We make and pack science kits for toy shops, with our own moulding presses and hand assembly benches.
We want a remote control metal detector car that a child builds and then uses to hunt for coins.

1. Volume is 50,000 kits a year. This is a cheap product, and cost decides between answers that work equally well.
2. A child of eight builds it with one small screwdriver, without soldering or liquid glue. Work beyond that is done on our benches.
3. It drives forward and back on hard indoor floors at 0.08 to 0.16 m/s. It need not steer. When the child lets go it stops and stays put.
4. The drive runs on one AA cell (IEC LR6, up to 14.5 × 50.5 mm) at 1.5 V and takes 0.9 W while driving.
5. The child controls it from at least 0.8 m away.
6. It signals a coin on the floor by light and sound as it passes over. The child can set the sensitivity. The underside clears objects 4 mm thick.
7. The detector lifts out without tools and also works by itself, in the hand or on a key ring. In the hand it is on only while pressed. On the car it stays on by itself.
8. The car has a face, which can stay on the car or go with the detector.
9. The car is at most 155 mm long, 82 mm wide and 110 mm high. The hand control is at most 95 × 28 × 28 mm. Everything with its cells weighs at most 155 g.
10. It is to meet EN 71-1 and EN IEC 62115 for this age. All cells are reached only with a tool, and whatever fastens their covers stays with them.
11. A fall from a 0.8 m table must not stop it working.

# The design

**Slow enough to stop over a coin**

I start with speed, because it sets the gearing. A 33.5 mm wheel covers 105 mm per turn, so 65 rpm gives about 0.11 m/s. The cheapest motor for 1.5 V and 0.9 W is a flat-sided toy motor of frame 130, which gives 0.5 mN·m at 6,800 rpm. That calls for a reduction near 104.

Spur pairs of 10 and 40 teeth give 4:1 each. Three reach only 64, so I would need four, and the car could roll on after the child lets go. A worm straight onto the axle would need a 104-tooth wheel, 52 mm across at module 0.5 and larger than the road wheel. I take a single-start worm on a 26-tooth ring, then a 10-tooth pinion on a 40-tooth axle gear: 26 × 40/10 = 104. The worm's lead angle is atan(1.57/(2π × 2.5)) = 5.7°, so the drive cannot be turned back from the wheels while friction in the mesh stays above about 0.1.

The worm costs efficiency. I assume 36% overall, which leaves 0.0005 × 104 × 0.36 = 0.019 N·m at the axle and 0.094 N·m at stall. The car without its handset should weigh about 0.93 N. At a friction of 0.4 the floor can take only 0.93 × 0.4 × 0.01675 = 0.006 N·m, so the wheels slip long before the motor stalls. If something jams the axle, the last mesh carries 0.094/0.010 = 9.4 N. Over a 1.8 mm face with a form factor of 0.35 that is about 30 MPa, which acetal bears, as it yields at about 65 MPa. The nylon pinion has weaker teeth and is to be tested at stall.

The axle gear also sets the ground clearance. Its well comes down to 4.4 mm above the floor. A 44-tooth gear would bring it to 3.4 mm and miss the 4 mm target.

The worm and axle gear are acetal and the compound gear between them is nylon, since unlike plastics wear each other less. All are moulded.

**A detector that lives on the car and in the hand**

In the hand the detector points its sensing end at things, so on the car that end has to face down. Laid flat, it would look sideways. I stand it in a pocket behind the front axle, inside the wheelbase, where it does not meet the skirting board first. The coil's face is 9.8 mm above the floor: 7 mm of air, 1.2 mm of pocket floor, 1.4 mm of case and a small gap. Other metal stands near the coil: the buzzer at 3 mm, two screws at 5 to 7 mm, the front axle at 18 mm and the motor's can at 36 mm. On the car all of it stays put, so the sensitivity knob tunes it out.

For cells I compare AAA with LR44. An AAA is 44.5 mm long and the body is 39 mm deep, so it would have to stand. Above coil and board it would push the eyes past 110 mm, and two would add about 19 g and break the mass limit. Two LR44 cells give 3 V in a case 18.6 mm thick.

The switch is momentary, as the hand needs. A latching switch would stay on in a pocket, and a second switch adds a part to every board. Instead the car carries a lever beside the pocket. A quarter turn swaps a flat 2.7 mm from its axis for one at 4.7 mm, which pushes the detector's button in by 2.0 mm. With 0.4 mm of preload, the switch stem is then pressed 2.4 mm of its 2.5 mm. The button's lower end is a 35° ramp, so the detector can be seated with the lever either way.

The face is a plate with two self-adhesive eyes. It snaps on the detector's key loop or on a loop at the car's nose, both 4.4 mm wide. On the nose the 20 mm eyes reach 23 mm from the centre and the wheels begin at 24 mm. That sets the track at 60 mm.

**One cell, two wires**

Radio would need a receiver, a higher supply voltage and approvals. A cable is far cheaper, and 0.9 m is enough. With the cell on the car, a reversing switch in the hand needs four wires. With the cell in the handset it needs two, and 23 g leaves the car.

Beside the cell, the switch board would make the handset 14.5 + 12.4 + 2.6 = 29.5 mm wide, over the limit. Placed in line, they give a case 86 mm long and 24 mm wide. A slider carries two phosphor bronze wipers over a small board with crossed tracks (not drawn yet), so forward and back can never be chosen together. Its spring has a rate of 79,000 × 0.3⁴/(8 × 2.3³ × 7) = 0.94 N/mm. That gives 1.7 N at the middle and 3.8 N at full travel. The four wiper feet press with about 0.5 N each, so they drag with about 0.6 N, less than the spring gives anywhere in its travel.

The child joins the cable without solder: the bare ends go into brass eyelets and push-in PP caps wedge them.

**Moulded for a child's hands**

At 50,000 a year the plastic pieces are injection moulded, with walls mostly of 1.1 to 1.5 mm and mostly 0.6° of draft. The bodies are ABS. The wheels and terminal caps are PP, which forgives a press fit. The chassis comes from a straight-pull mould. Blades through slots in the deck form straps under the 2 mm steel axles, so no bearing caps are needed. The motor drops into a cradle and one cover holds both the motor and the short gear axle, with two screws.

Press fits are kept short so that hands can make them. A wheel grips its axle over 2.4 mm only and the rest of the bore guides. The compound gear grips over 1 mm, since no torque passes there.

Motor, thermal cut-out, switch, trimmer, LED, buzzer, ferrite core, eyelets, eyes, cells and screws are bought. Both battery covers use a screw with a waisted shank. Its 2 mm thread cuts once through a 1.7 mm hole and then hangs there.

Our benches set the eyelets, fit the rear axle through its gear, press the worm, glue the thermal cut-out and solder the leads on the motor, and finish the detector and handset. The child then:
- slides in the front axle and pushes on the wheels;
- lays in the motor;
- pushes the short axle through the compound gear and drops both in;
- screws down the cover and fits the lever;
- seats the detector and adds the face;
- puts in the AA cell and wedges the wires.

Service runs the same way backwards.

**Check against the brief**

1. Volume: every process suits it. Not costed: moulds, bought parts and bench time are to be priced before release.
2. Child's build: one cross-head screwdriver, no solder or liquid glue. I estimate 60 N to push on a wheel and 30 N for the short axle, or up to 60 N while the nylon is dry. To be tested with children.
3. Speed: met, 0.11 m/s at rated load and 0.14 m/s unloaded, at 6,800/(1 − 0.5/2.5) = 8,500 rpm. The worm holds the car if its mesh friction stays above 0.1, which is to be measured on moulded gears. The slider's return is to be tested: at full travel one spring stop leaves its slot, and it must enter again with 0.15 mm to each side. The guides give the slider as much play, so the stops must first get tapered ends.
4. Drive: met at rated load, 1.5 V × 0.6 A = 0.9 W. The bay, 14.8 mm wide, 15.1 mm high and 53.9 mm long with its spring, takes the largest cell.
5. Control distance: met, 0.9 m of cable.
6. Clearance: met, 16.75 − 12.3 − 0.1 mm of axle play = 4.35 mm at the gear well. Finding a coin is to be tested; it depends on the coil's quality and on careful setting of the knob.
7. Detector in hand and on car: met for fit, and for switching in the hand. Switching on the car isn't shown until the stem has more spare travel. The circuit's small components are not drawn, and it is to be tested.
8. Face: met, on either loop.
9. Size: met. The car is 140 × 73.4 × 98.3 mm over hub caps and eyes. The handset is 86 × 24 × 24.6 mm over thumbpiece and terminal caps. Mass is estimated at 137 g and is to be weighed.
10. Cells behind a tool and captive screws: met. The standards themselves are to be tested.
11. Table drop: to be tested. Two ribs back each contact plate against the cell's blow.

Besides the slider's stops, three weak spots remain. Friction alone holds the wheels, so they would not bear a 90 N pull, and the grip falls as the PP relaxes. I estimate 0.02 N·m is left per wheel, against the 0.006 N·m the floor can ask. To bear the pull, the axle ends need a groove and the hubs a bead that snaps into it. The drive has no fuse: a jammed motor draws about 2.1 A until the child lets go or a thermal cut-out opens, about 3 W of heat in a small can. At 0.45 J/(g·K) that warms the 17 g motor by 3/(17 × 0.45) = 0.4 K a second, or about 12 K in half a minute. From 22 °C a longer hold could take it past 72 °C in about two minutes, so a thermal cut-out in one motor lead is glued to the can, under the cover's visor. It opens at 72 °C and closes again as the can cools. A jam held that long is to be tested before release. A short in the cable bypasses the cut-out, so its heating is to be worked out too, and a fuse put in the handset if needed. And the stem of the detector's switch has only 0.1 mm of travel left when the lever is on, which moulding tolerances can use up. The lever's round barrel and its 4.7 mm flat should both move 0.5 mm toward the lever's axis: that leaves 0.6 mm with the lever on and 0.5 mm as it swings, and still presses the stem 1.9 mm, past its contact at about half travel.

design.py (build123d, millimetres) builds the pieces and their assembly, and ends with product, the parts list, where each made piece names the folder of its shop programs. Its other words: bodies: what moves as one, the first standing still; joins: how the copies of a body hold; joints: a tree, each at 0 in the pose drawn; holds_by: the pair that keeps a setting, or hand, or load; flexible: thin and springy; rattles: tumbles in a closed room; stops: copies that meet at the end of a range; couples: gears, screws, belts and cables; followers: pushed along until they touch; rolls: how it runs on the floor; springs: their two ends; cables: drawn only; order: each copy with the way it comes from, and how far; show: about six seconds of the product at work; set: formed after fitting; along: threaded on before the wire is fixed; window: a spring in windows of both bodies; in_place: wound, tied or threaded where it sits; limbs: a latch, tab or flap that bends as part of its piece; yearly: how many are made in a year; spec: the ratings, loads, sizes and flows of such a product; turn: leaves its place by turning; drives: what moves each axis. Part 1 of 2:

FILE: design.py
"""A wired toy rover with a worm drive, a key-ring detector and a handset."""

import functools
from math import acos, atan, atan2, cos, degrees, pi, radians, sin, sqrt, tan

from build123d import *


# x runs to the robot's left, y from the front axle to the rear, z up from the floor.

# ---- mouldings and screws
DRAFT = 0.6
WALL = 1.4
RIB = 1.2
PRESS, GRIP_L = 0.04, 2.6  # interference of grips, and the height of a contact plate's grip
SCREW = (2.3, 6, 4.4, 1.9)  # tapping screw: thread, length, head diameter and height
SMALL_SCREW = (2, 6, 3.8, 1.66)
CAPTIVE_SCREW = (2, 10, 3.8, 1.66)  # of both battery doors; its shank is waisted under the head
WAIST_D, WAIST_L, CAPTIVE_HOLE = 1.4, 5.5, 1.7  # the thread cuts through the door once, and then hangs behind it
WASHER_D, WASHER_T = 6, 0.5  # collar of the washer-head screw
PILOT, SMALL_PILOT = 1.8, 1.6
BOSS_D, SMALL_BOSS_D = 4.8, 4.3
STUD_HEAD = 2  # a staked head, in diameters of its stud

# ---- wheels and axles
LENGTH = 140
WHEEL_D, WHEEL_W, TRACK = 33.5, 12, 60
WHEELBASE = LENGTH - WHEEL_D
AXLE_Z = WHEEL_D / 2
TREAD_RIBS, TREAD_R, GROOVE_R, RIM_T = 60, 0.6, 0.35, 2
TUBE_R, TUBE_BORE, TUBE_WALL = 8.6, 9.4, 1.4
HUB_D, HUB_END = 4.6, 19.2  # the hubs end beside the deck's edges
HUB_GRIP, HUB_MOUTH = 2.4, 2.25  # only the end of the bore grips; the rest guides
HUB_CAP = (3.4, 0.7)
WHEEL_TURNS = (80, 84, 31, 118)  # front left, front right, rear left, rear right
AXLE_D, AXLE_L, AXLE_POINT = 2, 68, 0.3
SHORT_AXLE_L, SHORT_AXLE_X = 18, -1
BORE, SEAT = 1.95, 2.2  # pressed and running fits on the axles
STRAP_X = (10, 16)

# ---- gearing, 104 to 1
MODULE, PRESSURE_ANGLE = 0.5, 20
RING_TEETH, PINION_TEETH, AXLE_TEETH = 26, 10, 40
SHIFT, BACKLASH = 0.25, 0.06  # profile shift of the pinion; taken off each tooth
RING_SHIFT = -0.25  # room for the worm's slanting thread, the nylon's swell and the play of the seats
RING_W, PINION_W, AXLE_GEAR_W = 2, 4.4, 1.8
GEAR_HUB_D, GEAR_HUB_L = 4.4, 5
RING_HUB_L = 2.3  # the hood closes over the compound gear only where it is in mesh
GEAR_GRIP, GEAR_MOUTH = 1, 2.15  # only the pinion's end of its bore grips; the rest guides
AXLE_GEAR_X = -RING_W / 2 - PINION_W
WORM_D, WORM_L, WORM_Y = 6, 10, 90.5
WORM_PITCH_R, LEAD = WORM_D / 2 - MODULE, pi * MODULE
RATIO = RING_TEETH * AXLE_TEETH / PINION_TEETH

# ---- motor, frame 130
MOTOR_D, MOTOR_FLATS, MOTOR_L, MOTOR_CAP = 20.1, 15.1, 25, 5
MOTOR_SHAFT_L, MOTOR_NOSE, MOTOR_TAIL = 9.5, (6.1, 1.6), (10, 2)
TAG_X, TAG_BLOCK, TAG_T = 4, 1.1, 0.3
MOTOR_Y, MOTOR_Z = 87.5, 15.5  # the face from which the shaft comes
MOTOR_TOP = MOTOR_Z + MOTOR_FLATS / 2
MOTOR_PLAY = 0.15
CUTOUT, CUTOUT_BODY, CUTOUT_Y = (11, 2.8, 1.1), 5.6, 69.1  # thermal cut-out, on the can's top between the tags and the cover's saddle
MOTOR_RATED, MOTOR_STALL, MOTOR_RPM, EFFICIENCY = 0.0005, 0.0025, 6800, 0.36
GEAR_Z = MOTOR_Z + WORM_PITCH_R + MODULE * RING_TEETH / 2
GEAR_Y = WHEELBASE - sqrt((MODULE * (PINION_TEETH + AXLE_TEETH) / 2) ** 2 - (GEAR_Z - AXLE_Z) ** 2)

# ---- chassis
UNDER = AXLE_Z + SEAT / 2  # the deck's underside rides on the axles
DECK = UNDER + WALL
DECK_EDGE = [(4.8, -6.8), (7, -2.8), (19, -2.8), (19, 3.8), (14.3, 5.5), (14.3, 59.5), (19, 63.5), (19, 122)]
POCKET_UNDER, POCKET_PLAY = 7, 0.15
POCKET_WALLS, POCKET_GAP_END = (24, 20.2, 26.5), 37.5  # heights at the front, sides and rear
GRIP_Y, GRIP_D, GRIP_TOP = (12.6, 39.6), 1.4, 23  # ribs that hold the detector against the lever
GATE_WAY_W, GATE_WAY_GAP = 3.4, 0.6  # a groove in the pocket's rear wall passes the gate marks on the detector's heel
SPINE_X, SPINE_H = 8.2, 5  # two ribs under the deck join pocket and cradle
LOOP_W = 4.4  # nose loop and key loop both take the eye plate
NOSE_LOOP_Y, NOSE_LOOP_T = -5.8, 2.3
WELL_X, WELL_R, TROUGH_R = (-5.9, 0), 11.1, 3.6
SUPPORT_W, SUPPORT_TOP = 5.4, 25.8
GEAR_ENTRY = 20  # the supports open toward the front, so that the gear drops into both meshes
POST_X, POST_Y, POST_D, POST_TOP, POST_FOOT = 14.3, 19.3, 9.2, 37, 14.3
TERMINAL_X, TERMINAL_Y = 14.8, 66.5
EAR_X, EAR_Y, EAR_D, EAR_H, EAR_FOOT = 14.2, 83.5, 8, 3.3, 14.6
TAIL_WINDOW = (13, 57.5)  # width and front edge of the deck's window at the motor's tail

# ---- motor cover
HOOD_X, HOOD_Y, HOOD_Z, HOOD_R, HOOD_T = (-7, 5), 98.5, 11.9, 21.4, 1.1
SADDLE_Y, VISOR_Y, VISOR_W, VISOR_TOP = 71, 64.3, 14, 26.6
WINDOW_W, WINDOW_END = 9.6, 80

# ---- switch lever
LEVER_D, LEVER_H, LEVER_BORE, LEVER_CORE = 8.2, 16.8, 4.8, 3.4
ECCENTRIC, LEVER_SWING = 0.7, 90
CAM_FLAT, CAM_RELIEF, RELIEF_TOP = 4.7, 2.7, 11.4  # from the axis to the flats for on and for off
STEM_D, STEM_L, STEM_PLAY = 4.6, 12, 0.2
LUG_R, LUG_H, LUG_ANGLES = 3.3, 1.8, (130, 157)
DETENT_L, DETENT_W, DETENT_SLIT = 10.6, 2.9, 1.05  # a sprung tongue in the post's wall, toward the detector
DETENT_R, DETENT_RAMP, DETENT_SWING = (2.75, 4.45), (3.3, 48), 3.5  # its two faces; where its flanks begin, and their angle
TAB_REACH, TAB_W, TAB_Z, TAB_H = 8.2, 3.4, 7, (6, 2.6)

# ---- terminals
EYELET_D, EYELET_T, EYELET_FLANGE = 4, 0.5, 6  # DIN 7340, 4 x 0.5 x 8
EYELET_HOLE, EYELET_GRIP, ROLL_D, ROLL_T = 4.2, 5.6, 5.6, 0.75  # its seat and its rolled end
TERMINAL_FOOT = DECK - EYELET_GRIP
CAP_D, CAP_H, CAP_STEM = 7, 3, 5.5
CAP_FLATS, CAP_GRIP, CAP_TAPER = 2.55, 2, 5  # the stem across its flats, its straight length and its taper
WIRE_D, LEAD_D, COIL_LEAD_D = 1.2, 0.9, 0.3

# ---- detector; its pieces are drawn with X to the rear, Y up and Z to the robot's left
HALF = 9.3
FRONT, BACK, HEEL = 4.2, 43.1, 46.5
SOLE, KNEE, CROWN, BROW = POCKET_UNDER + RIB, 65, 85.5, 19
FLARE = (24, 38)
FRONT_R, BACK_R, CROWN_R = 7.3, 4.8, 10
INSIDE = HALF - WALL
LOOP_FRONT, LOOP_TOP, LOOP_BAR, LOOP_TOP_BAR = 10.9, 88.3, 2.8, 3.2
BAND_Y, RELIEF = 18.6, 0.3
LABEL = (14.5, 37.5, 11, 16.3)
THUMB = (17, 36.5, 62.3, 72)
FINGER_REST = (61, 75)  # a shallow recess across the back
FINGER_RIBS, THUMB_RIB, ARCH = (49, 51.4, 53.8), 56, (3.6, 25, 35)
LED_AT, BUZZER_AT = (27, 53.5), (25, 31)
BUTTON_AT, BUTTON_SIZE = (POST_Y, 44), (6, 8)
BUTTON_RAMP = 35  # its lower end rides over the lever as the detector is seated
BUTTON_FACE = POST_X - CAM_FLAT
BUTTON_LIFT = CAM_FLAT - CAM_RELIEF
KNOB_AT, KNOB_D, KNOB_T, KNOB_SWING = (36.3, 45), 16, 2.6, 135
KNOB_WINDOW = (6.3, KNOB_T / 2 + 0.3)  # half its height and width
SHELL_SCREWS, SHELL_PEGS = [(14, 59.5), (37.5, 26)], [(10.8, 14), (28, 80.5)]
BOARD_POSTS = [(12, 27), (12, 52), (38, 33.5)]
PEG_D, PEG_HOLE, PEG_BOSS, PEG_POST = 1.6, 1.8, 3.9, 2.6
SCREW_SINK, SCREW_FLOOR = 1.9, 1.4
BOARD_T, BOARD_Z = 1, -5.2
BOARD_TOP = BOARD_Z + BOARD_T
BOARD_EDGE = [(8.5, 23.6), (33.5, 23.6), (33.5, 30.3), (41, 30.3), (41, 55.4), (8.5, 55.4)]
COIL_AT, COIL_D, COIL_H, COIL_WAIST, COIL_FLANGE = (25.3, 9.8), 13, 12, 7, 2
LR44_D, LR44_H, LR44_AT = 11.6, 5.4, (21.8, 69, -2)  # IEC LR44
HATCH, HATCH_SCREW, HATCH_PLAY = (20.5, 36.5, 54.8, 75.4), (28.5, 58.6), 0.15
HATCH_TONGUE = (7, 1.4)
BAY_FLOOR, BAY_TOP = 6.6, -5
SWITCH_W, SWITCH_BODY, SWITCH_H, SWITCH_STEM, SWITCH_TRAVEL = 7, 7.2, 12, 3, 2.5
SWITCH_PINS, SWITCH_HOLE = [(x, y) for y in (-2.5, 2.5) for x in (-2.54, 0, 2.54)], 0.9
SWITCH_PRELOAD = 0.4  # the stem is pressed so far while the button is out; the contact makes at about half the travel
OVERTRAVEL = SWITCH_TRAVEL - SWITCH_PRELOAD - BUTTON_LIFT
TRIMMER_W, TRIMMER_H, TRIMMER_SHAFT, TRIMMER_FLAT = 8, 2.6, 3, 1
BUZZER_D, BUZZER_H, LED_D, LED_H = 12, 9.5, 3, 5.2
PIN_D, PIN_HOLE, PIN_L = 0.5, 0.8, 2.2
LED_PINS, BUZZER_PINS = [(-1.27, 0), (1.27, 0)], [(-3.8, 0), (3.8, 0)]
TRIMMER_PINS = [(-3.2, -2.5), (-3.2, 0), (-3.2, 2.5)]
CELL_PADS, COIL_PADS = [(18.5, 53.8), (33, 53.8)], [(15 + 2 * k, 25.2) for k in range(4)]

# ---- eyes
EYE_D, EYE_DOME, EYE_BACK, EYE_FILM = 20, 3.2, 0.5, 0.2
EYE_X = 13  # on the nose loop the eyes stand between the front wheels
PUPIL_D, PUPIL_T = 13.5, 0.3
EYE_PLATE_T, BRIDGE_H = 1.5, 6.4
EYE_DISC_D = 18  # behind each eye; it clears the deck's nose
CLIP_L, JAW_T, JAW_H = 4.6, 1.1, 4.6
BARB, BARB_HOLD, BARB_LEAD = 0.35, 40, 20  # its height, and the angles at which it holds and goes on

# ---- cell contacts
PLATE_W, PLATE_H, PLATE_T, PLATE_DEPTH, PLATE_BEND = 14.4, 13, 0.25, 1.3, 0.25
PLATE_HOLE, PLATE_HOLE_Z, LIP_X, LIP_T = 1.6, 11.5, 6.05, 1.2
BACKING_X, BACKING_H = 2.1, 10.3  # two ribs behind a plate take the cell's thrust; its lead lies between them
CELL_SPRING = dict(wire=0.4, outer=3.8, active_coils=4, free_length=6.2, fitted_length=3.6)

# ---- handset; its pieces are drawn from the middle of the front bottom edge
CASE_W, CASE_L, CASE_H, CASE_WALL, CASE_R = 24, 86, 16.5, 1.3, 1.2
LID_T, PANEL_L, SEAM = 1.5, 28.8, 0.1
AA_D, AA_L, AA_X, AA_Y = 14.3, 50.3, -3.2, 29  # IEC LR6; the bay takes 14.5 x 50.5
AA_Z = WALL + AA_D / 2
PANEL_SCREWS, COVER_SCREW = [(7.3, 4.6), (-7.3, 24.4)], (7.1, 77.5)
HANDSET_TERMINAL = (3.8, 9)
LEAD_NOTCH = (1.6, 0.7, 2.9)  # width, height in the front wall and reach into the floor
BULKHEAD_Y = AA_Y - PLATE_DEPTH - LIP_T - 0.5
SLIDER_Y, SLIDER_TRAVEL, THUMBPIECE = 14.5, 2.2, (4.4, 4, 4.4)
SLIDER_W, SLIDER_L, SLIDER_T = 12.8, 9.8, 3.9
GUIDE_L, STOP_L = 11.2, SLIDER_TRAVEL + 0.8
OFF_TICK = (3.4, 0.5)
SLIDER_Z = CASE_H - 0.05
CENTRING_SPRING = dict(wire=0.3, outer=2.6, active_coils=7, free_length=9.4, fitted_length=7.6)
SPRING_X = 3.8
WIPER_X, WIPER_W, WIPER_T, WIPER_HOLE = 2.4, 2, 0.1, 1.1
WIPER_FLAT, WIPER_LEG, WIPER_TOE, WIPER_ANGLE, WIPER_BEND = 1.1, 3.6, 0.9, 22, 0.5
WIPER_FREE = 6.5  # the legs are bent so many degrees further than they sit: 0.4 at the feet
WIPER_DROP = WIPER_LEG * sin(radians(WIPER_ANGLE)) + (2 * WIPER_BEND + WIPER_T) * (1 - cos(radians(WIPER_ANGLE))) + WIPER_T
SWITCH_BOARD_W, SWITCH_BOARD_L, SWITCH_BOARD_CORNER = 12.4, 19, 2.6
SWITCH_BOARD_Z = SLIDER_Z - SLIDER_T - WIPER_DROP - BOARD_T
SWITCH_PEGS, SWITCH_PEG_HOLE, SWITCH_PADS, WIRE_HOLE = [(-4.6, 0), (4.6, 0)], 1.4, (4.8, 4.8), 0.9
HANDSET_AT, HANDSET_TURN = (-68, 258), 16
HANDSET_TILT = degrees(atan((ROLL_T + CAP_H) / (CASE_L - HANDSET_TERMINAL[1] - CAP_D / 2)))

UP = (Align.CENTER, Align.CENTER, Align.MIN)
DOWN = (Align.CENTER, Align.CENTER, Align.MAX)
CUT = Mode.SUBTRACT


# ---- features that the mouldings share


def drafted(sketch, start, end, mode=Mode.ADD, lean=DRAFT):
    """Extrudes a sketch from the height start to the height end, narrowing by the draft."""
    base = Plane((0, 0, start), x_dir=(1, 0, 0), z_dir=(0, 0, end - start))
    for face in sketch.faces():
        with BuildPart() as feature:
            extrude(face.moved(Pos(0, 0, start)), abs(end - start), dir=base.z_dir)
            if lean:
                draft(feature.faces().filter_by(Plane.XY, reverse=True), base, lean)
        add(feature.part, mode=mode)


def block(x0, x1, y0, y1, start, end, mode=Mode.ADD, lean=DRAFT, r=0):
    with BuildSketch() as plan:
        with Locations(((x0 + x1) / 2, (y0 + y1) / 2)):
            Rectangle(abs(x1 - x0), abs(y1 - y0))
        if r:
            fillet(plan.vertices(), r)
    drafted(plan.sketch, start, end, mode, lean)


def boss(d, start, end, mode=Mode.ADD, lean=DRAFT):
    with BuildSketch() as plan:
        Circle(d / 2)
    drafted(plan.sketch, start, end, mode, lean)


def hole(d, start, end):
    boss(d, start, end, CUT, lean=0)


def cored(d, mouth, floor):
    boss(d, mouth, floor, CUT)


def stud(bore, foot, thickness, staked):
    """A stud through a sheet with that bore; heat staking spreads its end, 1.5 diameters long, into a head."""
    d, top, way = bore - 0.1, foot + thickness, thickness / abs(thickness)
    spread = STUD_HEAD if staked else 1
    boss(d, foot, top, lean=0)
    boss(spread * d, top, top + way * 1.5 * d / spread**2, lean=0)


def oblong(a, b, width, start, end, mode=Mode.ADD, lean=DRAFT):
    """A boss with round ends about the points a and b."""
    with BuildSketch() as plan:
        SlotCenterPoint(((a[0] + b[0]) / 2, (a[1] + b[1]) / 2), b, width)
    drafted(plan.sketch, start, end, mode, lean)


def trough(centre, r, top, lean=DRAFT):
    """Section of a round-bottomed seat that opens toward the level top."""
    rise = top - centre[1]
    wide = r + abs(rise) * tan(radians(lean))
    with BuildSketch() as section:
        with BuildLine():
            rim = Polyline((centre[0] - r, centre[1]), (centre[0] - wide, top), (centre[0] + wide, top), (centre[0] + r, centre[1]))
            ThreePointArc(rim @ 1, (centre[0], centre[1] - r * rise / abs(rise)), rim @ 0)
        make_face()
    return section.sketch


def along_x(section, x0, x1, mode=Mode.ADD):
    extrude(Plane.YZ.offset(x0) * section, x1 - x0, dir=(1, 0, 0), mode=mode)


def along_y(section, y0, y1, mode=Mode.ADD):
    extrude(Plane.XZ.offset(-y0) * section, y1 - y0, dir=(0, 1, 0), mode=mode)


def turned(*points):
    """A solid of revolution about Z from its (radius, height) corners."""
    with BuildSketch(Plane.XZ) as section:
        with BuildLine():
            Polyline(*points, close=True)
        make_face()
    revolve(section.sketch, Axis.Z)


def contact_seat(root, floor, top, backing=PLATE_DEPTH + LIP_T):
    """Two posts that hold a contact plate, whose face lies on Y = 0 and looks toward +Y, and two ribs that back its middle.
    The posts' lips end below the cell's shoulder."""
    way = 1 if top > floor else -1
    with BuildPart() as ribs:
        with Locations((-BACKING_X, 0), (BACKING_X, 0)):
            block(-RIB / 2, RIB / 2, -backing, 0, root, floor + way * BACKING_H)
        block(-LIP_X, LIP_X, -PLATE_T, LIP_T, root, top, CUT, lean=0)
    with BuildPart() as seat:
        for side in (-1, 1):
            block(side * LIP_X, side * (PLATE_W / 2 + RIB), -PLATE_DEPTH - LIP_T, LIP_T, root, top)
        half, grip = (PLATE_W - PRESS) / 2, floor + way * GRIP_L
        block(-half, half, -PLATE_DEPTH, 0, floor, grip, CUT, lean=0)
        block(-half, half, -PLATE_DEPTH, LIP_T, grip, top, CUT, lean=-DRAFT)
        add(ribs.part)
    return seat.part


# ---- chassis


def pocket_plan(grow):
    with BuildSketch() as plan:
        with Locations((0, (FRONT + HEEL) / 2)):
            Rectangle(2 * (HALF + grow), HEEL - FRONT + 2 * grow)
        fillet(plan.vertices().group_by(Axis.Y)[0], FRONT_R + grow)
        fillet(plan.vertices().group_by(Axis.Y)[-1], BACK_R + grow)
    return plan.sketch


POCKET_MOUTH = POCKET_PLAY + (POCKET_WALLS[2] - SOLE) * tan(radians(DRAFT))
POCKET_OUTSIDE = POCKET_MOUTH + RIB


def pocket_wall():
    front, side, rear = POCKET_WALLS
    with BuildPart() as wall:
        drafted(pocket_plan(POCKET_OUTSIDE), DECK, rear)
        with BuildSketch() as steps:
            with BuildLine():
                Polyline((0, DECK), (HEEL + 5, DECK), (HEEL + 5, rear), (POCKET_GAP_END + 0.3, rear), (POCKET_GAP_END, side),
                         (POST_Y + 0.2, side), (POST_Y, front), (0, front), close=True)
            make_face()
            fillet(steps.vertices().filter_by_position(Axis.X, POCKET_GAP_END + 0.2, HEEL), 4)
            fillet(steps.vertices().filter_by_position(Axis.X, POST_Y - 1, POST_Y + 0.1), 2)
        along_x(steps.sketch, -2 * HALF, 2 * HALF, Mode.INTERSECT)
    return wall.part


def arch(y0, y1, z0, z1, r):
    """Side view of the nose loop, or of its eye: round at the front."""
    with BuildSketch() as side:
        with BuildLine():
            Polyline((y0, z0), (y1, z0), (y1 - 0.1, z1), (y0 + 0.1, z1), close=True)
        make_face()
        fillet(side.vertices().group_by(Axis.Y)[-1].sort_by(Axis.X)[0], r)
    return side.sketch


def nose_loop():
    with BuildPart() as loop:
        along_x(arch(NOSE_LOOP_Y, FRONT - 0.6, DECK, POCKET_WALLS[0], 4.4), -LOOP_W, LOOP_W)
        block(-LOOP_W / 2, LOOP_W / 2, 2 * NOSE_LOOP_Y, 2 * FRONT, DECK, POCKET_WALLS[0], Mode.INTERSECT)
        fillet([e for e in loop.edges().group_by(Axis.Z)[-1] if abs(e.center().X) > LOOP_W / 4], 0.6)
    return loop.part


def nose_eye():
    with BuildPart() as eye:
        along_x(arch(NOSE_LOOP_Y + NOSE_LOOP_T, FRONT - 2, UNDER, POCKET_WALLS[0] - NOSE_LOOP_T, 2.2), -LOOP_W / 2 - 0.1, LOOP_W / 2 + 0.1)
    return eye.part


def cradle(grow, top):
    """The motor's cradle: its room, or with the wall added its outside."""
    with BuildPart() as body:
        along_y(trough((0, MOTOR_Z), MOTOR_D / 2 + MOTOR_PLAY + grow, top), MOTOR_Y - 2 * MOTOR_L, MOTOR_Y + MOTOR_L)
        ends = 2 * MOTOR_PLAY + grow
        block(-MOTOR_D, MOTOR_D, MOTOR_Y - MOTOR_L - ends, MOTOR_Y + ends, top, MOTOR_Z - MOTOR_FLATS / 2 - grow, Mode.INTERSECT)
    return body.part


def gear_well(grow, top):
    """The well of the axle gear and the trough of the worm."""
    with BuildPart() as well:
        along_x(trough((WHEELBASE, AXLE_Z), WELL_R + grow, top), -MOTOR_D, MOTOR_D)
        block(WELL_X[0] - grow, WELL_X[1] + grow, MOTOR_Y, LENGTH, top, 0, Mode.INTERSECT)
    with BuildPart() as channel:
        along_y(trough((0, MOTOR_Z), TROUGH_R + grow, top), MOTOR_Y - 0.5, WHEELBASE)
        block(-MOTOR_D, MOTOR_D, TERMINAL_Y, WORM_Y + WORM_L + 1.5 + grow, top, 0, Mode.INTERSECT)
        add(well.part)
    return channel.part


STRAPS = [(side * sum(STRAP_X) / 2, y) for side in (-1, 1) for y in (0, WHEELBASE)]
STRAP_L = STRAP_X[1] - STRAP_X[0]


def strap():
    with BuildPart() as body:
        along_x(trough((0, AXLE_Z), SEAT / 2 + RIB, UNDER), -STRAP_L, STRAP_L)
        block(-STRAP_L / 2, STRAP_L / 2, -STRAP_L, STRAP_L, UNDER, 0, Mode.INTERSECT)
    return body.part


def open_seats():
    """Seats that open through the deck: of the long axles, and of the motor's tail."""
    with BuildPart() as seats:
        for x, y in STRAPS:
            along_x(trough((y, AXLE_Z), SEAT / 2, DECK, 0), x - STRAP_L / 2, x + STRAP_L / 2)
        along_x(trough((WHEELBASE, AXLE_Z), SEAT / 2 + 0.2, DECK, 0), WELL_X[0] - WALL, WELL_X[1] + WALL)
        along_y(trough((0, MOTOR_Z), MOTOR_TAIL[0] / 2 + MOTOR_PLAY, DECK), MOTOR_Y - MOTOR_L - 2, MOTOR_Y - MOTOR_L + 1)
    return seats.part


def sector(r, start, end):
    with BuildSketch() as plan:
        with BuildLine():
            rim = CenterArc((0, 0), r, start, end - start)
            Polyline(rim @ 1, (0, 0), rim @ 0)
        make_face()
    return plan.sketch


POST_SHOULDER = POST_TOP - STEM_L + STEM_PLAY
DETENT_ROOT = POST_TOP - DETENT_L
SHORT_AXLE_ENDS = (SHORT_AXLE_X - SHORT_AXLE_L / 2 - 0.15, SHORT_AXLE_X + SHORT_AXLE_L / 2 + 0.15)


def detent_window():
    """The gap in the post's wall in which the tongue stands; the rest of the bore still guides the stem."""
    half = DETENT_W / 2 + DETENT_SLIT
    with BuildSketch() as plan:
        with BuildLine():
            Polyline((0, 0), (-DETENT_R[0], half), (-POST_D / 2 - 0.2, half), (-POST_D / 2 - 0.2, -half), (-DETENT_R[0], -half), close=True)
        make_face()
    return plan.sketch


def detent_tongue():
    """The lever's lug bends it out by 0.45 on its way between on and off; it is slack at both."""
    (inner, outer), (knee, angle), half = DETENT_R, DETENT_RAMP, DETENT_W / 2
    nose = half - tan(radians(90 - angle))
    with BuildSketch() as plan:
        with BuildLine():
            Polyline((1 - knee, nose), (-knee, half), (-POST_D, half), (-POST_D, -half), (-knee, -half), (1 - knee, -nose), close=True)
        make_face()
        Circle(outer, mode=Mode.INTERSECT)
        Circle(inner, mode=CUT)
    return plan.sketch


def support(x0, x1):
    with BuildPart() as body:
        block(x0, x1, GEAR_Y - SUPPORT_W / 2, GEAR_Y + SUPPORT_W / 2, DECK, SUPPORT_TOP, r=1.7)
        fillet(body.edges().group_by(Axis.Z)[-1], 0.5)
    return body.part


def make_chassis():
    with BuildPart() as chassis:
        with BuildSketch(Plane.XY.offset(UNDER)) as deck:
            with BuildLine():
                Polyline(*DECK_EDGE, *[(-x, y) for x, y in reversed(DECK_EDGE)], close=True)
            make_face()
            fillet(deck.vertices(), 1.8)
            with Locations((-TERMINAL_X, TERMINAL_Y), (TERMINAL_X, TERMINAL_Y)):
                Circle(CAP_D / 2 + 1.3)
            with Locations((POST_X, POST_Y)):
                Circle(POST_D / 2 + 0.3)
        extrude(amount=WALL)
        fillet(chassis.edges().group_by(Axis.Z)[-1], 0.3)
        # under the deck: pocket, cradle, gear well, axle straps and bosses
        drafted(pocket_plan(POCKET_OUTSIDE), UNDER, POCKET_UNDER)
        fillet(chassis.faces().sort_by(Axis.Z)[0].edges(), 1)
        add(cradle(RIB, UNDER))
        add(gear_well(RIB, UNDER))
        with Locations(*STRAPS):
            add(strap())
        for side in (-1, 1):
            oblong((side * (TERMINAL_X - 2), TERMINAL_Y), (side * TERMINAL_X, TERMINAL_Y), CAP_D, UNDER, TERMINAL_FOOT)
            oblong((side * (EAR_X - 3.5), EAR_Y), (side * EAR_X, EAR_Y), BOSS_D, UNDER, EAR_FOOT)
            block(side * SPINE_X - WALL / 2, side * SPINE_X + WALL / 2, HEEL - BACK_R, MOTOR_Y - MOTOR_L, UNDER, UNDER - SPINE_H)
        # on the deck: pocket wall, nose loop, lever post and the supports of the short axle
        add(pocket_wall())
        add(nose_loop())
        with Locations((POST_X, POST_Y)):
            boss(POST_D, UNDER, POST_FOOT)
            boss(POST_D, DECK, POST_TOP)
        fillet(chassis.edges().group_by(Axis.Z)[-1], 0.4)
        for hood, end, side in zip(HOOD_X, SHORT_AXLE_ENDS, (-1, 1)):
            add(support(hood + side * 0.2, end + side * WALL))
            with Locations(((hood + end + side * WALL) / 2, GEAR_Y)):
                cored(2, UNDER, GEAR_Z - SEAT)
        with BuildSketch(mode=Mode.PRIVATE) as fork:
            with BuildLine():
                seat = CenterArc((GEAR_Y, GEAR_Z), SEAT / 2, 180 + GEAR_ENTRY, 180 - GEAR_ENTRY)
                Line(PolarLine(seat @ 0, 3, 90 + GEAR_ENTRY) @ 1, PolarLine(seat @ 1, 3, 90) @ 1)
            make_face()
        along_x(fork.sketch, *SHORT_AXLE_ENDS, CUT)
        # rooms and seats
        drafted(pocket_plan(POCKET_MOUTH), POCKET_WALLS[2], SOLE, CUT)
        block(-GATE_WAY_W / 2, GATE_WAY_W / 2, HEEL, HEEL + GATE_WAY_GAP, POCKET_WALLS[2], BAND_Y, CUT)
        add([cradle(0, DECK), gear_well(0, DECK), open_seats(), nose_eye()], mode=CUT)
        block(-TAIL_WINDOW[0] / 2, TAIL_WINDOW[0] / 2, TAIL_WINDOW[1], MOTOR_Y - MOTOR_L, UNDER, DECK, CUT, lean=0)
        reach = GRIP_D / 2 - PRESS / 2
        with Locations((0, FRONT - reach), (0, HEEL + reach)):
            boss(GRIP_D, SOLE, UNDER)
        with Locations(*[(side * (HALF + reach), y) for side in (-1, 1) for y in GRIP_Y]):
            boss(GRIP_D, SOLE, GRIP_TOP, lean=0)
            boss(GRIP_D, GRIP_TOP, GRIP_TOP + 0.8, lean=25)
        with Locations((-TERMINAL_X, TERMINAL_Y), (TERMINAL_X, TERMINAL_Y)):
            cored(EYELET_HOLE, DECK, UNDER)
            cored(EYELET_HOLE, TERMINAL_FOOT, UNDER)
        with Locations((-EAR_X, EAR_Y), (EAR_X, EAR_Y)):
            cored(PILOT, DECK, UNDER)
            cored(PILOT, EAR_FOOT, UNDER)
        with Locations((POST_X, POST_Y)):
            cored(STEM_D + STEM_PLAY, POST_TOP, POST_SHOULDER)
            cored(WASHER_D + 0.7, POST_FOOT, POST_SHOULDER)
            drafted(sector(LUG_R + 0.15, LUG_ANGLES[0], LUG_ANGLES[1] + LEVER_SWING), POST_TOP, POST_TOP - LUG_H - 0.2, CUT)
            drafted(detent_window(), POST_TOP, DETENT_ROOT, CUT)
            drafted(detent_tongue(), DETENT_ROOT, POST_TOP - 0.4)
    return chassis.part


# ---- motor cover


def motor_section(grow=0.0, flats=0.0):
    with BuildSketch() as section:
        Circle(MOTOR_D / 2 + grow)
        Rectangle(2 * MOTOR_D, MOTOR_FLATS + 2 * flats, mode=Mode.INTERSECT)
    return section.sketch


def hood(inset):
    with BuildPart() as body:
        with BuildSketch() as side:
            with Locations((HOOD_Y, HOOD_Z)):
                Circle(HOOD_R - inset)
        along_x(side.sketch, -MOTOR_D, MOTOR_D)
        block(HOOD_X[0] + inset, HOOD_X[1] - inset, TERMINAL_Y, LENGTH, DECK, 2 * HOOD_R, Mode.INTERSECT)
        if not inset:
            fillet(body.edges().filter_by(GeomType.LINE, reverse=True), 0.7)
    return body.part


def cover_passages():
    """The motor's room under the saddle, and the notches that keep the short axle down."""
    with BuildPart() as rooms:
        along_y(Pos(0, MOTOR_Z) * motor_section(MOTOR_PLAY), VISOR_Y, MOTOR_Y + 2 * MOTOR_PLAY)
        along_x(trough((GEAR_Y, GEAR_Z), SEAT / 2, UNDER, 2), HOOD_X[0] - 2, HOOD_X[1] + 2)
    return rooms.part


def make_motor_cover():
    with BuildPart() as ear:
        boss(EAR_D, DECK, DECK + EAR_H)
        fillet(ear.edges().group_by(Axis.Z)[-1], 0.4)
    with BuildPart() as cover:
        along_y(Pos(0, MOTOR_Z) * motor_section(MOTOR_PLAY + RIB, RIB), SADDLE_Y, MOTOR_Y)
        split(bisect_by=Plane.XY.offset(DECK))
        add(hood(0))
        block(-WINDOW_W / 2, WINDOW_W / 2, SADDLE_Y + RIB, WINDOW_END, MOTOR_Z, MOTOR_TOP + RIB, CUT, lean=0)
        # visor over the motor's tags, on a riser and a middle rib
        block(-VISOR_W / 2, VISOR_W / 2, VISOR_Y, SADDLE_Y + RIB, VISOR_TOP - RIB, VISOR_TOP, lean=0, r=0.5)
        block(-VISOR_W / 2, VISOR_W / 2, SADDLE_Y, SADDLE_Y + RIB, MOTOR_Z, VISOR_TOP - RIB, lean=0)
        block(-RIB / 2, RIB / 2, SADDLE_Y + RIB / 2, EAR_Y + 1, MOTOR_TOP, VISOR_TOP)
        for side, x in zip((-1, 1), HOOD_X):
            oblong((side * (EAR_X - 3.5), EAR_Y - 0.2), (side * EAR_X, EAR_Y), EAR_D - 0.8, DECK, DECK + EAR_H - 0.6)
            with Locations((side * EAR_X, EAR_Y)):
                add(ear.part)
                hole(SCREW[2] + 0.5, DECK + WALL, DECK + EAR_H)
                hole(SCREW[0] + 0.2, DECK, DECK + WALL)
            block(x - side * 0.5, x + side * 1.5, GEAR_Y - 0.9, GEAR_Y + 0.9, GEAR_Z + SEAT / 4, SUPPORT_TOP + 0.9, lean=0)  # keeper over the axle
        add([hood(HOOD_T), cover_passages()], mode=CUT)
    return cover.part


# ---- motor and gears


def make_motor_can():
    with BuildPart() as can:
        extrude(motor_section(), MOTOR_CAP - MOTOR_L)
        fillet(can.faces().sort_by(Axis.Z)[-1].edges(), 0.9)
        Cylinder(MOTOR_NOSE[0] / 2, MOTOR_NOSE[1], align=UP)
        hole(AXLE_D + 0.04, MOTOR_NOSE[1], MOTOR_CAP - MOTOR_L)
    return can.part


def make_motor_cap():
    with BuildPart() as cap:
        extrude(Plane.XY.offset(MOTOR_CAP - MOTOR_L) * motor_section(-0.1, -0.1), -MOTOR_CAP)
        fillet(cap.faces().sort_by(Axis.Z)[0].edges(), 0.6)
        boss(MOTOR_TAIL[0], -MOTOR_L, -MOTOR_L - MOTOR_TAIL[1], lean=4)
        block(-MOTOR_TAIL[0], 1 - MOTOR_TAIL[0] / 2, -MOTOR_TAIL[0], MOTOR_TAIL[0], -MOTOR_L, -MOTOR_L - MOTOR_TAIL[1], CUT, lean=0)
        block(-TAG_X - 1.5, TAG_X + 1.5, MOTOR_FLATS / 2 - 1, MOTOR_FLATS / 2 + TAG_BLOCK - TAG_T, -MOTOR_L, MOTOR_CAP - MOTOR_L, lean=0)
        hole(AXLE_D + 0.04, MOTOR_CAP - MOTOR_L, -MOTOR_L)
    return cap.part


def make_motor_tag():
    with BuildPart() as tag:
        Box(2.4, TAG_T, 3.5, align=(Align.CENTER, Align.MAX, Align.MIN))
    return tag.part


def make_thermal_cutout():
    """It lies across the can; its two tabs stand clear of the steel."""
    length, width, height = CUTOUT
    with BuildPart() as cutout:
        Box(CUTOUT_BODY, width, height, align=UP)
        with Locations((0, 0, height / 2)):
            Box(length, width - 0.6, 0.15)
    return cutout.part


def make_motor_shaft():
    with BuildPart() as shaft:
        boss(AXLE_D, 0.1 - MOTOR_L, MOTOR_SHAFT_L, lean=0)
        chamfer(shaft.edges().group_by(Axis.Z)[-1], AXLE_POINT)
    return shaft.part


def gear_outline(teeth, shift=0.0):
    """Involute teeth of full depth, the first on +X."""
    pitch, alpha = MODULE * teeth / 2, radians(PRESSURE_ANGLE)
    base, root, tip = pitch * cos(alpha), pitch - (1.25 - shift) * MODULE, pitch + (1 + shift) * MODULE
    half = (LEAD / 2 + 2 * shift * MODULE * tan(alpha) - BACKLASH) / (2 * pitch) + tan(alpha) - alpha
    start = max(base, root)

    def flank(r, tooth, side):
        roll = acos(base / max(r, base))
        angle = 2 * pi * tooth / teeth + side * (half - tan(roll) + roll)
        return r * cos(angle), r * sin(angle)

    with BuildSketch() as outline:
        with BuildLine():
            for k in range(teeth):
                for side in (-1, 1):
                    ThreePointArc(*[flank(r, k, side) for r in (start, (start + tip) / 2, tip)])
                    if root < base:
                        Line(flank(root, k, side), flank(base, k, side))
                RadiusArc(flank(tip, k, -1), flank(tip, k, 1), -tip)
                RadiusArc(flank(root, k, 1), flank(root, k + 1, -1), -root)
        make_face()
    return outline.sketch


def lead_in(d, z, way):
    """Chamfers the mouth of a bore at the height z; way points into the bore."""
    boss(d + 2 * AXLE_POINT, z, z + way * AXLE_POINT, CUT, lean=45)


def make_worm():
    depth, slope = 1.25 * MODULE, tan(radians(PRESSURE_ANGLE))
    gap = (LEAD / 2 + BACKLASH) / 2
    with BuildLine() as turn:
        Helix(LEAD, LEAD, WORM_PITCH_R)
    with BuildSketch(Plane.XZ) as groove:
        with BuildLine():
            Polyline(*[(WORM_PITCH_R + rise, side * (gap + rise * slope)) for rise, side in ((-depth, -1), (depth, -1), (depth, 1), (-depth, 1))], close=True)
        make_face()
    one_turn = sweep(groove.sketch, turn.line, is_frenet=True)
    with BuildPart() as worm:
        Cylinder(WORM_D / 2, WORM_L, align=UP, rotation=(0, 0, 45))
        for k in range(-1, int(WORM_L / LEAD) + 2):
            with Locations((0, 0, k * LEAD)):
                add(one_turn, mode=CUT)
        hole(BORE, 0, WORM_L)
        lead_in(BORE, 0, 1)
    return worm.part


def make_compound_gear():
    """The builder pushes its axle through by hand; no torque passes between them."""
    hub_end = RING_W / 2 + RING_HUB_L
    with BuildPart() as gear:
        extrude(gear_outline(RING_TEETH, RING_SHIFT), RING_W / 2, both=True)
        drafted(gear_outline(PINION_TEETH, SHIFT), -RING_W / 2, AXLE_GEAR_X, lean=0)
        boss(GEAR_HUB_D, RING_W / 2, hub_end)
        hole(BORE, AXLE_GEAR_X, AXLE_GEAR_X + GEAR_GRIP)
        boss(GEAR_MOUTH, hub_end, AXLE_GEAR_X + GEAR_GRIP, CUT, lean=0.5)
        lead_in(GEAR_MOUTH - 0.02, hub_end, -1)
    return gear.part


def make_axle_gear():
    with BuildPart() as gear:
        extrude(gear_outline(AXLE_TEETH, -SHIFT), AXLE_GEAR_W, dir=(0, 0, 1))
        boss(GEAR_HUB_D, AXLE_GEAR_W, GEAR_HUB_L)
        hole(BORE, 0, GEAR_HUB_L)
        lead_in(BORE, GEAR_HUB_L, -1)
    return gear.part


def axle(length):
    with BuildPart() as rod:
        Cylinder(AXLE_D / 2, length)
        chamfer(rod.edges().filter_by(GeomType.CIRCLE), AXLE_POINT)
    return rod.part


def make_front_axle():
    return axle(AXLE_L)


def make_rear_axle():
    """Its ends are plain: a wheel that is forced against the worm slips at 0.06 N m, before the pinion's teeth break."""
    return axle(AXLE_L)  # knurled under the gear


def make_short_axle():
    return axle(SHORT_AXLE_L)


# ---- wheel and lever


def tread_outline():
    """Round ribs with round grooves between them."""
    rib, half = WHEEL_D / 2 - TREAD_R, pi / TREAD_RIBS
    groove = rib * cos(half) + sqrt((TREAD_R + GROOVE_R) ** 2 - (rib * sin(half)) ** 2)
    flank = Vector(rib, 0) + (Vector(groove * cos(half), groove * sin(half)) - Vector(rib, 0)) * TREAD_R / (TREAD_R + GROOVE_R)
    before, pitch = Vector(flank.X, -flank.Y), 360 / TREAD_RIBS
    with BuildSketch() as outline:
        with BuildLine():
            for turn in (k * pitch for k in range(TREAD_RIBS)):
                RadiusArc(before.rotate(Axis.Z, turn), flank.rotate(Axis.Z, turn), -TREAD_R)
                RadiusArc(flank.rotate(Axis.Z, turn), before.rotate(Axis.Z, turn + pitch), GROOVE_R)
        make_face()
    return outline.sketch


@functools.cache
def wheel_half():
    """From the middle of the web to one face: rim, three tubes and hub."""
    half, rim = WHEEL_W / 2, WHEEL_D / 2 - RIM_T
    with BuildSketch() as pockets:
        Circle(rim)
        Circle(HUB_D / 2 + 0.2, mode=CUT)
        with PolarLocations(TUBE_R, 3):
            Circle(TUBE_BORE / 2 + TUBE_WALL + 0.2, mode=CUT)
        fillet(pockets.vertices(), 0.6)
    with BuildPart() as body:
        drafted(tread_outline(), 0, half)
        drafted(pockets.sketch, half, WALL / 2, CUT)
        with PolarLocations(TUBE_R, 3):
            boss(TUBE_BORE, half, 0, CUT)
            lead_in(TUBE_BORE - 0.02, half, -1)
        with BuildSketch(Plane.XZ) as edge:
            with Locations((WHEEL_D / 2 + 0.1, half + 0.1)):
                Rectangle(1.1, 1.1, rotation=45)
        revolve(edge.sketch, Axis.Z, mode=CUT)
    return body.part


def make_wheel():
    """The builder pushes it on with about 60 N."""
    half, hub_end, axle_end = WHEEL_W / 2, HUB_END - TRACK / 2, (AXLE_L - TRACK) / 2
    with BuildPart() as wheel:
        add(wheel_half())
        mirror(about=Plane.XY)
        boss(HUB_D, -half, hub_end)
        boss(HUB_CAP[0], half, half + HUB_CAP[1])
        fillet(wheel.edges().group_by(Axis.Z)[-1], 0.6)
        hole(BORE, axle_end, axle_end - HUB_GRIP)
        boss(HUB_MOUTH, hub_end, axle_end - HUB_GRIP, CUT, lean=0.5)
        lead_in(HUB_MOUTH - 0.02, hub_end, 1)
    return wheel.part


def cam_relief():
    """The flat that lets the button out; a ramp leads from it to the round top of the barrel."""
    slope, outside = tan(radians(DRAFT)), LEVER_D / 2 + 0.1
    with BuildSketch() as section:
        with BuildLine():
            Polyline((CAM_RELIEF - RELIEF_TOP * slope, 0), (CAM_RELIEF, RELIEF_TOP), (outside, RELIEF_TOP + outside - CAM_RELIEF), (outside, 0), close=True)
        make_face()
    with BuildPart() as relief:
        along_x(section.sketch, -ECCENTRIC - 3.4, -ECCENTRIC + 3.4)
    return relief.part


def make_switch_lever():
    """Its barrel stands off the stem's axis, toward the button. Its lug ends the swing, and clicks past the post's tongue."""
    with BuildSketch() as barrel:
        with Locations((-ECCENTRIC, 0)):
            Circle(LEVER_D / 2)
    with BuildSketch() as tab:
        with BuildLine():
            Polyline((2, TAB_Z), (TAB_REACH, TAB_Z), (TAB_REACH - 0.1, TAB_Z + TAB_H[1]), (2, TAB_Z + TAB_H[0] + 0.6), close=True)
        make_face()
        with Locations(*[(x, TAB_Z + TAB_H[1] + (TAB_H[0] + 0.6 - TAB_H[1]) * (TAB_REACH - 0.1 - x) / (TAB_REACH - 2.1) - 0.22) for x in (4.2, 5.2, 6.2, 7.2)]):
            Circle(0.32)  # finger ridges
    with BuildPart() as handle:
        along_y(tab.sketch, -TAB_W, TAB_W)
        block(0, TAB_REACH, -TAB_W / 2, TAB_W / 2, TAB_Z, LEVER_H, Mode.INTERSECT, r=0.7)
    with BuildPart() as lever:
        drafted(barrel.sketch, TAB_Z, LEVER_H)
        drafted(barrel.sketch, TAB_Z, 0)
        fillet(lever.edges().group_by(Axis.Z)[-1], 0.4)
        block(-CAM_FLAT - 1, -CAM_FLAT, -2, 2, 0, LEVER_H, CUT, lean=0)
        add(cam_relief(), mode=CUT)
        add(handle.part)
        boss(STEM_D, 0, -STEM_L)
        drafted(sector(LUG_R, *LUG_ANGLES), 0, -LUG_H)
        with Locations((-ECCENTRIC, 0)):
            cored(LEVER_BORE, LEVER_H, RELIEF_TOP + 2)
            cored(LEVER_CORE, RELIEF_TOP + 2, WALL)
        cored(PILOT + 0.05, -STEM_L, WALL)
    return lever.part


# ---- screws and terminals


def tapping_screw(size, collar=False):
    d, length, head, height = size
    with BuildPart() as screw:
        turned((0, -length), (0.1 * d, -length), (d / 2, 0.8 * d - length), (d / 2, 0), (head / 2, 0), (head / 2, height), (0, height))
        fillet(screw.edges().group_by(Axis.Z)[-1], 0.5 * height)
        if collar:
            Cylinder(WASHER_D / 2, WASHER_T, align=UP)
        with Locations((0, 0, height)):
            for turn in (0, 90):
                Box(0.55 * head, 0.12 * head, 0.55 * height, align=DOWN, rotation=(0, 0, turn), mode=CUT)
    return screw.part


def make_screw():
    return tapping_screw(SCREW)


def make_small_screw():
    return tapping_screw(SMALL_SCREW)


def make_washer_screw():
    return tapping_screw(SCREW, collar=True)


def make_captive_screw():
    with BuildPart() as screw:
        add(tapping_screw(CAPTIVE_SCREW))
        hole(CAPTIVE_SCREW[0], 0, -WAIST_L)
        boss(WAIST_D, 0, -WAIST_L, lean=0)
    return screw.part


def make_eyelet():
    """As set: its tail is rolled over."""
    bore, r, end = EYELET_D / 2 - EYELET_T, EYELET_D / 2, -EYELET_GRIP - ROLL_T
    with BuildPart() as eyelet:
        turned((bore, end), (ROLL_D / 2, end), (ROLL_D / 2, -EYELET_GRIP), (r, -EYELET_GRIP), (r, 0), (EYELET_FLANGE / 2, 0), (EYELET_FLANGE / 2, EYELET_T), (bore, EYELET_T))
        fillet(eyelet.edges().group_by(Axis.Z)[-1].sort_by(SortBy.RADIUS)[0], 0.4)
        fillet(eyelet.edges().group_by(Axis.Z)[0], 0.4)
    return eyelet.part


def make_terminal_cap():
    """Each wire comes in by a notch in its head, and the flat under that notch wedges the bare end against the eyelet.
    Only the four narrow lands between the flats are tight in the bore."""
    with BuildSketch() as stem:
        Circle((EYELET_D + PRESS) / 2 - EYELET_T)
        Rectangle(CAP_FLATS, CAP_FLATS, rotation=45, mode=Mode.INTERSECT)
    with BuildPart() as cap:
        boss(CAP_D, 0, CAP_H, lean=2)
        fillet(cap.edges().group_by(Axis.Z)[-1], 0.6)
        with PolarLocations(0, 2, start_angle=45, angular_range=180):
            Box(2 * CAP_D, WIRE_D + 0.2, WIRE_D + 0.1, align=UP, mode=CUT)
        drafted(stem.sketch, WIRE_D + 0.1, -CAP_GRIP, lean=0)
        drafted(stem.sketch, -CAP_GRIP, -CAP_STEM, lean=CAP_TAPER)
    return cap.part


# ---- detector


def side_view(inset):
    with BuildSketch() as side:
        with BuildLine():
            Polyline((FRONT, SOLE), (HEEL, SOLE), (HEEL, FLARE[0]), (BACK, FLARE[1]), (BACK, CROWN), (BROW, CROWN), (FRONT, KNEE), close=True)
        make_face()
        if inset:
            offset(amount=-inset, kind=Kind.INTERSECTION)
        fillet(side.vertices().group_by(Axis.Y)[-1].sort_by(Axis.X)[-1], CROWN_R - inset)
        fillet(side.vertices().filter_by_position(Axis.Y, FLARE[0] - 2, FLARE[1] + 2), 2 * CROWN_R)
    return side.sketch


@functools.cache
def skin(inset):
    """The left half of the detector's outside, or of a surface that lies inset under it."""
    with BuildPart() as half:
        drafted(side_view(inset), 0, HALF - inset)
        face = lambda: half.faces().sort_by(Axis.Z)[-1].edges()
        fillet([e for e in face() if e.center().X < BROW], FRONT_R - inset)
        fillet(face().sort_by(Axis.Y)[-1], BACK_R - inset)
    return half.part


def skin_relief(inset, mask):
    """What a mask takes out of the solid within the surface at that inset."""
    with BuildPart() as relief:
        add(skin(inset))
        add(mask, mode=Mode.INTERSECT)
    return relief.part


def shell_blank(ribs):
    """One half of the case, open toward -Z, with its grip ribs, band, finger rest and coil cradle."""
    with BuildPart() as rib_mask:
        for y in ribs:
            block(0, FRONT + 4.2, y - 0.65, y + 0.65, 0, HALF, lean=1.5)
    with BuildPart() as arch_mask:
        with BuildSketch(Plane.YZ):
            with Locations(((ARCH[1] + ARCH[2]) / 2, 0)):
                SlotOverall(ARCH[2] - ARCH[1], 2 * ARCH[0])
        extrude(amount=FRONT + 2)
    with BuildPart() as band:
        block(0, 2 * HEEL, BAND_Y - 0.6, BAND_Y + 0.6, HALF + 1, 0)
        block(BACK - BACK_R / 2, 2 * HEEL, *FINGER_REST, HALF + 1, 0)
        add(skin(RELIEF), mode=CUT)
    x, y = COIL_AT
    with BuildPart() as coil_cradle:
        for y0, y1 in ((y - 1, y + COIL_FLANGE - 0.3), (y + COIL_H - COIL_FLANGE + 0.3, y + COIL_H - 0.3)):
            block(x - COIL_D / 2 - RIB, x + COIL_D / 2 + RIB, y0, y1, INSIDE, 0)
        with Locations((x, y + COIL_H / 2)):
            Cylinder(COIL_D / 2 + 0.05, 2 * COIL_H, rotation=(90, 0, 0), mode=CUT)
    with BuildPart() as shell:
        add(skin(0))
        add(skin_relief(-0.5, rib_mask.part))
        add(skin_relief(-RELIEF, arch_mask.part))
        add([skin(WALL), band.part], mode=CUT)
        add(coil_cradle.part)
        block(BACK - 2 * WALL, HEEL, KNOB_AT[1] - KNOB_WINDOW[0], KNOB_AT[1] + KNOB_WINDOW[0], 0, KNOB_WINDOW[1], CUT, lean=0)
    return shell.part


def key_loop():
    """It bridges the sloping corner, and reaches over the seam."""
    with BuildSketch() as side:
        with BuildLine():
            Polyline((9, 69.5), (7.2, 70.8), (LOOP_FRONT, 82), (LOOP_FRONT, LOOP_TOP), (LOOP_FRONT + 5, LOOP_TOP), (BROW + 4, CROWN + 1), (BROW + 4, CROWN - 2), close=True)
        make_face()
        fillet(side.vertices().group_by(Axis.Y)[-1], 1.5)
        with BuildLine():
            Polyline((LOOP_FRONT + LOOP_BAR, 75), (BROW + 1, CROWN - 1), (BROW - 0.5, LOOP_TOP - LOOP_TOP_BAR), (LOOP_FRONT + LOOP_BAR, LOOP_TOP - LOOP_TOP_BAR), close=True)
        make_face(mode=CUT)
    with BuildPart() as loop:
        drafted(side.sketch - side_view(WALL / 2), 0, LOOP_W / 2, lean=0)
        drafted(side.sketch - side_view(-0.05), 0, -LOOP_W / 2, lean=0)
    return loop.part


def button_outline(grow):
    with BuildSketch() as outline:
        SlotOverall(BUTTON_SIZE[1] + 2 * grow, BUTTON_SIZE[0] + 2 * grow, rotation=90)
    return outline.sketch


CELL_ENDS = (LR44_AT[0], LR44_AT[0] + 2 * LR44_H + CELL_SPRING["fitted_length"])
HATCH_JOINT = SCREW_SINK + SCREW_FLOOR - HALF  # where the cell cover meets its boss
ROOT, CORE_END = HALF - WALL / 2, INSIDE - 0.3  # bosses start inside the wall, and are cored down to it

def captive_pilot(mouth, floor):
    """A boss's bore for a captive screw. It is clear as far as the waist reaches, so the thread comes free before it meets the door."""
    step = mouth + (WAIST_L - SCREW_FLOOR) * (1 if floor > mouth else -1)
    cored(CAPTIVE_SCREW[0] + 0.25, mouth, step)
    cored(SMALL_PILOT + 0.05, step, floor)


def make_left_shell():
    with BuildPart() as fittings:
        with Locations(*SHELL_SCREWS):
            boss(SMALL_BOSS_D + 0.2, ROOT, 0)
            cored(SMALL_PILOT + 0.05, 0, CORE_END)
        with Locations(HATCH_SCREW):
            boss(SMALL_BOSS_D + 0.2, ROOT, HATCH_JOINT)
            captive_pilot(HATCH_JOINT, CORE_END)
        with Locations(*SHELL_PEGS):
            boss(PEG_POST, ROOT, 0)
            boss(PEG_D, 0, -2.5, lean=0)
        with Locations(*BOARD_POSTS):
            boss(PEG_BOSS, ROOT, BOARD_TOP)
            cored(PEG_HOLE, BOARD_TOP, CORE_END)
        # bay of the two button cells
        for x, turn in zip(CELL_ENDS, (-90, 90)):
            with Locations(Location((x, LR44_AT[1]), turn)):
                add(contact_seat(ROOT, BAY_FLOOR, BAY_TOP, BACK - WALL - 0.3 - CELL_ENDS[1]))
        with Locations(*[(0, LR44_AT[1] + side * BACKING_X) for side in (-1, 1)]):
            block(CELL_ENDS[1] + 1, BACK - WALL / 2, -RIB / 2, RIB / 2, ROOT, 0)
        for side in (-1, 1):
            y = LR44_AT[1] + side * (LR44_D / 2 + 0.02)
            block(CELL_ENDS[0] + 0.5, CELL_ENDS[1] - 0.5, y, y + side * WALL, ROOT, BAY_TOP + 0.5)
        block(CELL_ENDS[0] + 0.5, CELL_ENDS[1] - 0.5, LR44_AT[1] - RIB / 2, LR44_AT[1] + RIB / 2, ROOT, LR44_AT[2] + LR44_D / 2)
    with BuildPart() as room:
        add(skin(WALL / 2))
        block(0, HEEL, 0, CROWN, 0, -HALF, lean=0)
        add(fittings.part, mode=Mode.INTERSECT)
    with BuildPart() as shell:
        add(shell_blank([THUMB_RIB]))
        add([room.part, key_loop()])
        block(*LABEL, HALF, HALF - RELIEF, CUT, lean=0)
        with BuildSketch() as thumb:
            with BuildLine():
                x0, x1, y0, y1 = THUMB
                brow = ThreePointArc((x0, y1 - 2), ((x0 + x1) / 2, y1), (x1, y1 - 1.4))
                chin = ThreePointArc((x0 + 3, y0 + 0.8), ((x0 + x1) / 2 + 2, y0 - 0.3), (x1, y0))
                Line(brow @ 0, chin @ 0)
                Line(brow @ 1, chin @ 1)
            make_face()
            fillet(thumb.vertices(), 1.5)
        drafted(thumb.sketch, HALF, HALF - RELIEF, CUT, lean=0)
        with Locations(BUZZER_AT):
            oblong((-1, 0), (1, 0), 5.5, HALF, HALF - RELIEF, CUT, lean=0)
            hole(2.8, HALF, INSIDE)
        with Locations(LED_AT):
            hole(LED_D + 0.2, HALF, INSIDE)
        with Locations(BUTTON_AT):
            drafted(button_outline(0.15), HALF, INSIDE, CUT, lean=0)
    return shell.part


def screw_well(face, way, sink=SCREW_SINK, bore=SMALL_SCREW[0] + 0.2):
    """A sunk seat for a small screw's head in an outer face; way points inward."""
    boss(SMALL_SCREW[2] + 2.6, face + way * WALL, face + way * (sink + SCREW_FLOOR))
    boss(SMALL_SCREW[2] + 0.3, face + way * sink, face, CUT, lean=-DRAFT)
    hole(bore, face, face + way * (sink + SCREW_FLOOR))


def make_right_shell():
    with BuildPart() as fittings:
        with Locations(*SHELL_PEGS):
            boss(PEG_BOSS, ROOT, 0)
            cored(PEG_HOLE, 0, CORE_END)
        add(skin(WALL / 2), mode=Mode.INTERSECT)
    with BuildPart() as shell:
        add([shell_blank(FINGER_RIBS), fittings.part])
        mirror(about=Plane.XY, mode=Mode.REPLACE)
        with Locations(*BOARD_POSTS):
            boss(PEG_POST, -INSIDE, BOARD_Z)
            boss(PEG_D, BOARD_Z, BOARD_TOP + 1.5, lean=0)
        with Locations(*SHELL_SCREWS):
            screw_well(-HALF, 1, HALF - SCREW_FLOOR)
        for x in HATCH[:2]:  # ledges under the cell cover
            block(x - 1, x + 0.9, LR44_AT[1] - 10, LR44_AT[1] + 3, -INSIDE, 1 - INSIDE, lean=0)
        block(*HATCH, -HALF, -INSIDE, CUT, lean=0, r=1.5)
    return shell.part


def make_cell_cover():
    x0, x1, y0, y1 = (edge + way * HATCH_PLAY for edge, way in zip(HATCH, (1, -1, 1, -1)))
    middle, (width, reach) = (x0 + x1) / 2, HATCH_TONGUE
    with BuildPart() as cover:
        block(x0, x1, y0, y1, -INSIDE, -HALF, lean=0, r=1.4)
        block(middle - width / 2, middle + width / 2, y1 - 1.5, y1 + reach, -INSIDE, 1 - INSIDE, lean=0)
        with Locations(HATCH_SCREW):
            screw_well(-HALF, 1, bore=CAPTIVE_HOLE)
    return cover.part


SWITCH_PRESSED = SWITCH_PRELOAD + BUTTON_LIFT  # by the lever


def make_button():
    """It lies on the switch's stem, and its flange keeps it in the shell; its skirt lands on the switch's body."""
    flange, socket = INSIDE - BUTTON_LIFT, SWITCH_STEM / 2 + 0.1
    seat, skirt = BOARD_TOP + SWITCH_H - SWITCH_PRESSED, BOARD_TOP + SWITCH_BODY + OVERTRAVEL
    end, foot = -BUTTON_SIZE[1] / 2, HALF - BUTTON_LIFT - 0.1  # the ramp's foot stays inside the shell while the button is out
    with BuildSketch() as ramp:
        with BuildLine():
            Polyline((end, foot), (end + (BUTTON_FACE - foot) / tan(radians(BUTTON_RAMP)), BUTTON_FACE), (end, BUTTON_FACE), close=True)
        make_face()
    with BuildPart() as button:
        drafted(button_outline(0), flange, BUTTON_FACE)
        fillet(button.faces().sort_by(Axis.Z)[-1].edges(), 0.6)
        along_x(ramp.sketch, -BUTTON_SIZE[0], BUTTON_SIZE[0], CUT)
        drafted(button_outline(0.8), flange, flange - 1, lean=0)
        block(-socket - RIB, socket + RIB, -socket - RIB, socket + RIB, flange - 1, skirt, r=1)
        block(-socket, socket, -socket, socket, seat, skirt, CUT, lean=0)
        cored(2, seat, BUTTON_FACE - WALL - 0.4)
    return button.part


def trimmer_shaft_outline(grow):
    with BuildSketch() as outline:
        Circle(TRIMMER_SHAFT / 2 + grow)
        with Locations((TRIMMER_FLAT + grow, 0)):
            Rectangle(TRIMMER_SHAFT, TRIMMER_SHAFT, align=(Align.MIN, Align.CENTER), mode=CUT)
    return outline.sketch


def make_knob():
    with BuildPart() as knob:
        with BuildSketch():
            Circle(KNOB_D / 2)
            with PolarLocations(KNOB_D / 2 + 0.2, 24, start_angle=7.5):
                Circle(0.6, mode=CUT)
            add(trimmer_shaft_outline(-PRESS), mode=CUT)
        extrude(amount=KNOB_T / 2, both=True)
    return knob.part


def pins(places, top=0.0):
    with Locations(*places):
        boss(PIN_D, top, -PIN_L, lean=0)


def make_trimmer_body():
    with BuildPart() as body:
        Box(TRIMMER_W, TRIMMER_W, TRIMMER_H, align=UP)
        hole(TRIMMER_SHAFT + 0.06, TRIMMER_H, 0.5)
        pins(TRIMMER_PINS)
    return body.part


def make_trimmer_rotor():
    shoulder = -BOARD_TOP - KNOB_T / 2
    with BuildPart() as rotor:
        boss(TRIMMER_SHAFT, 0.5, shoulder, lean=0)
        drafted(trimmer_shaft_outline(0), shoulder, shoulder + KNOB_T, lean=0)
    return rotor.part
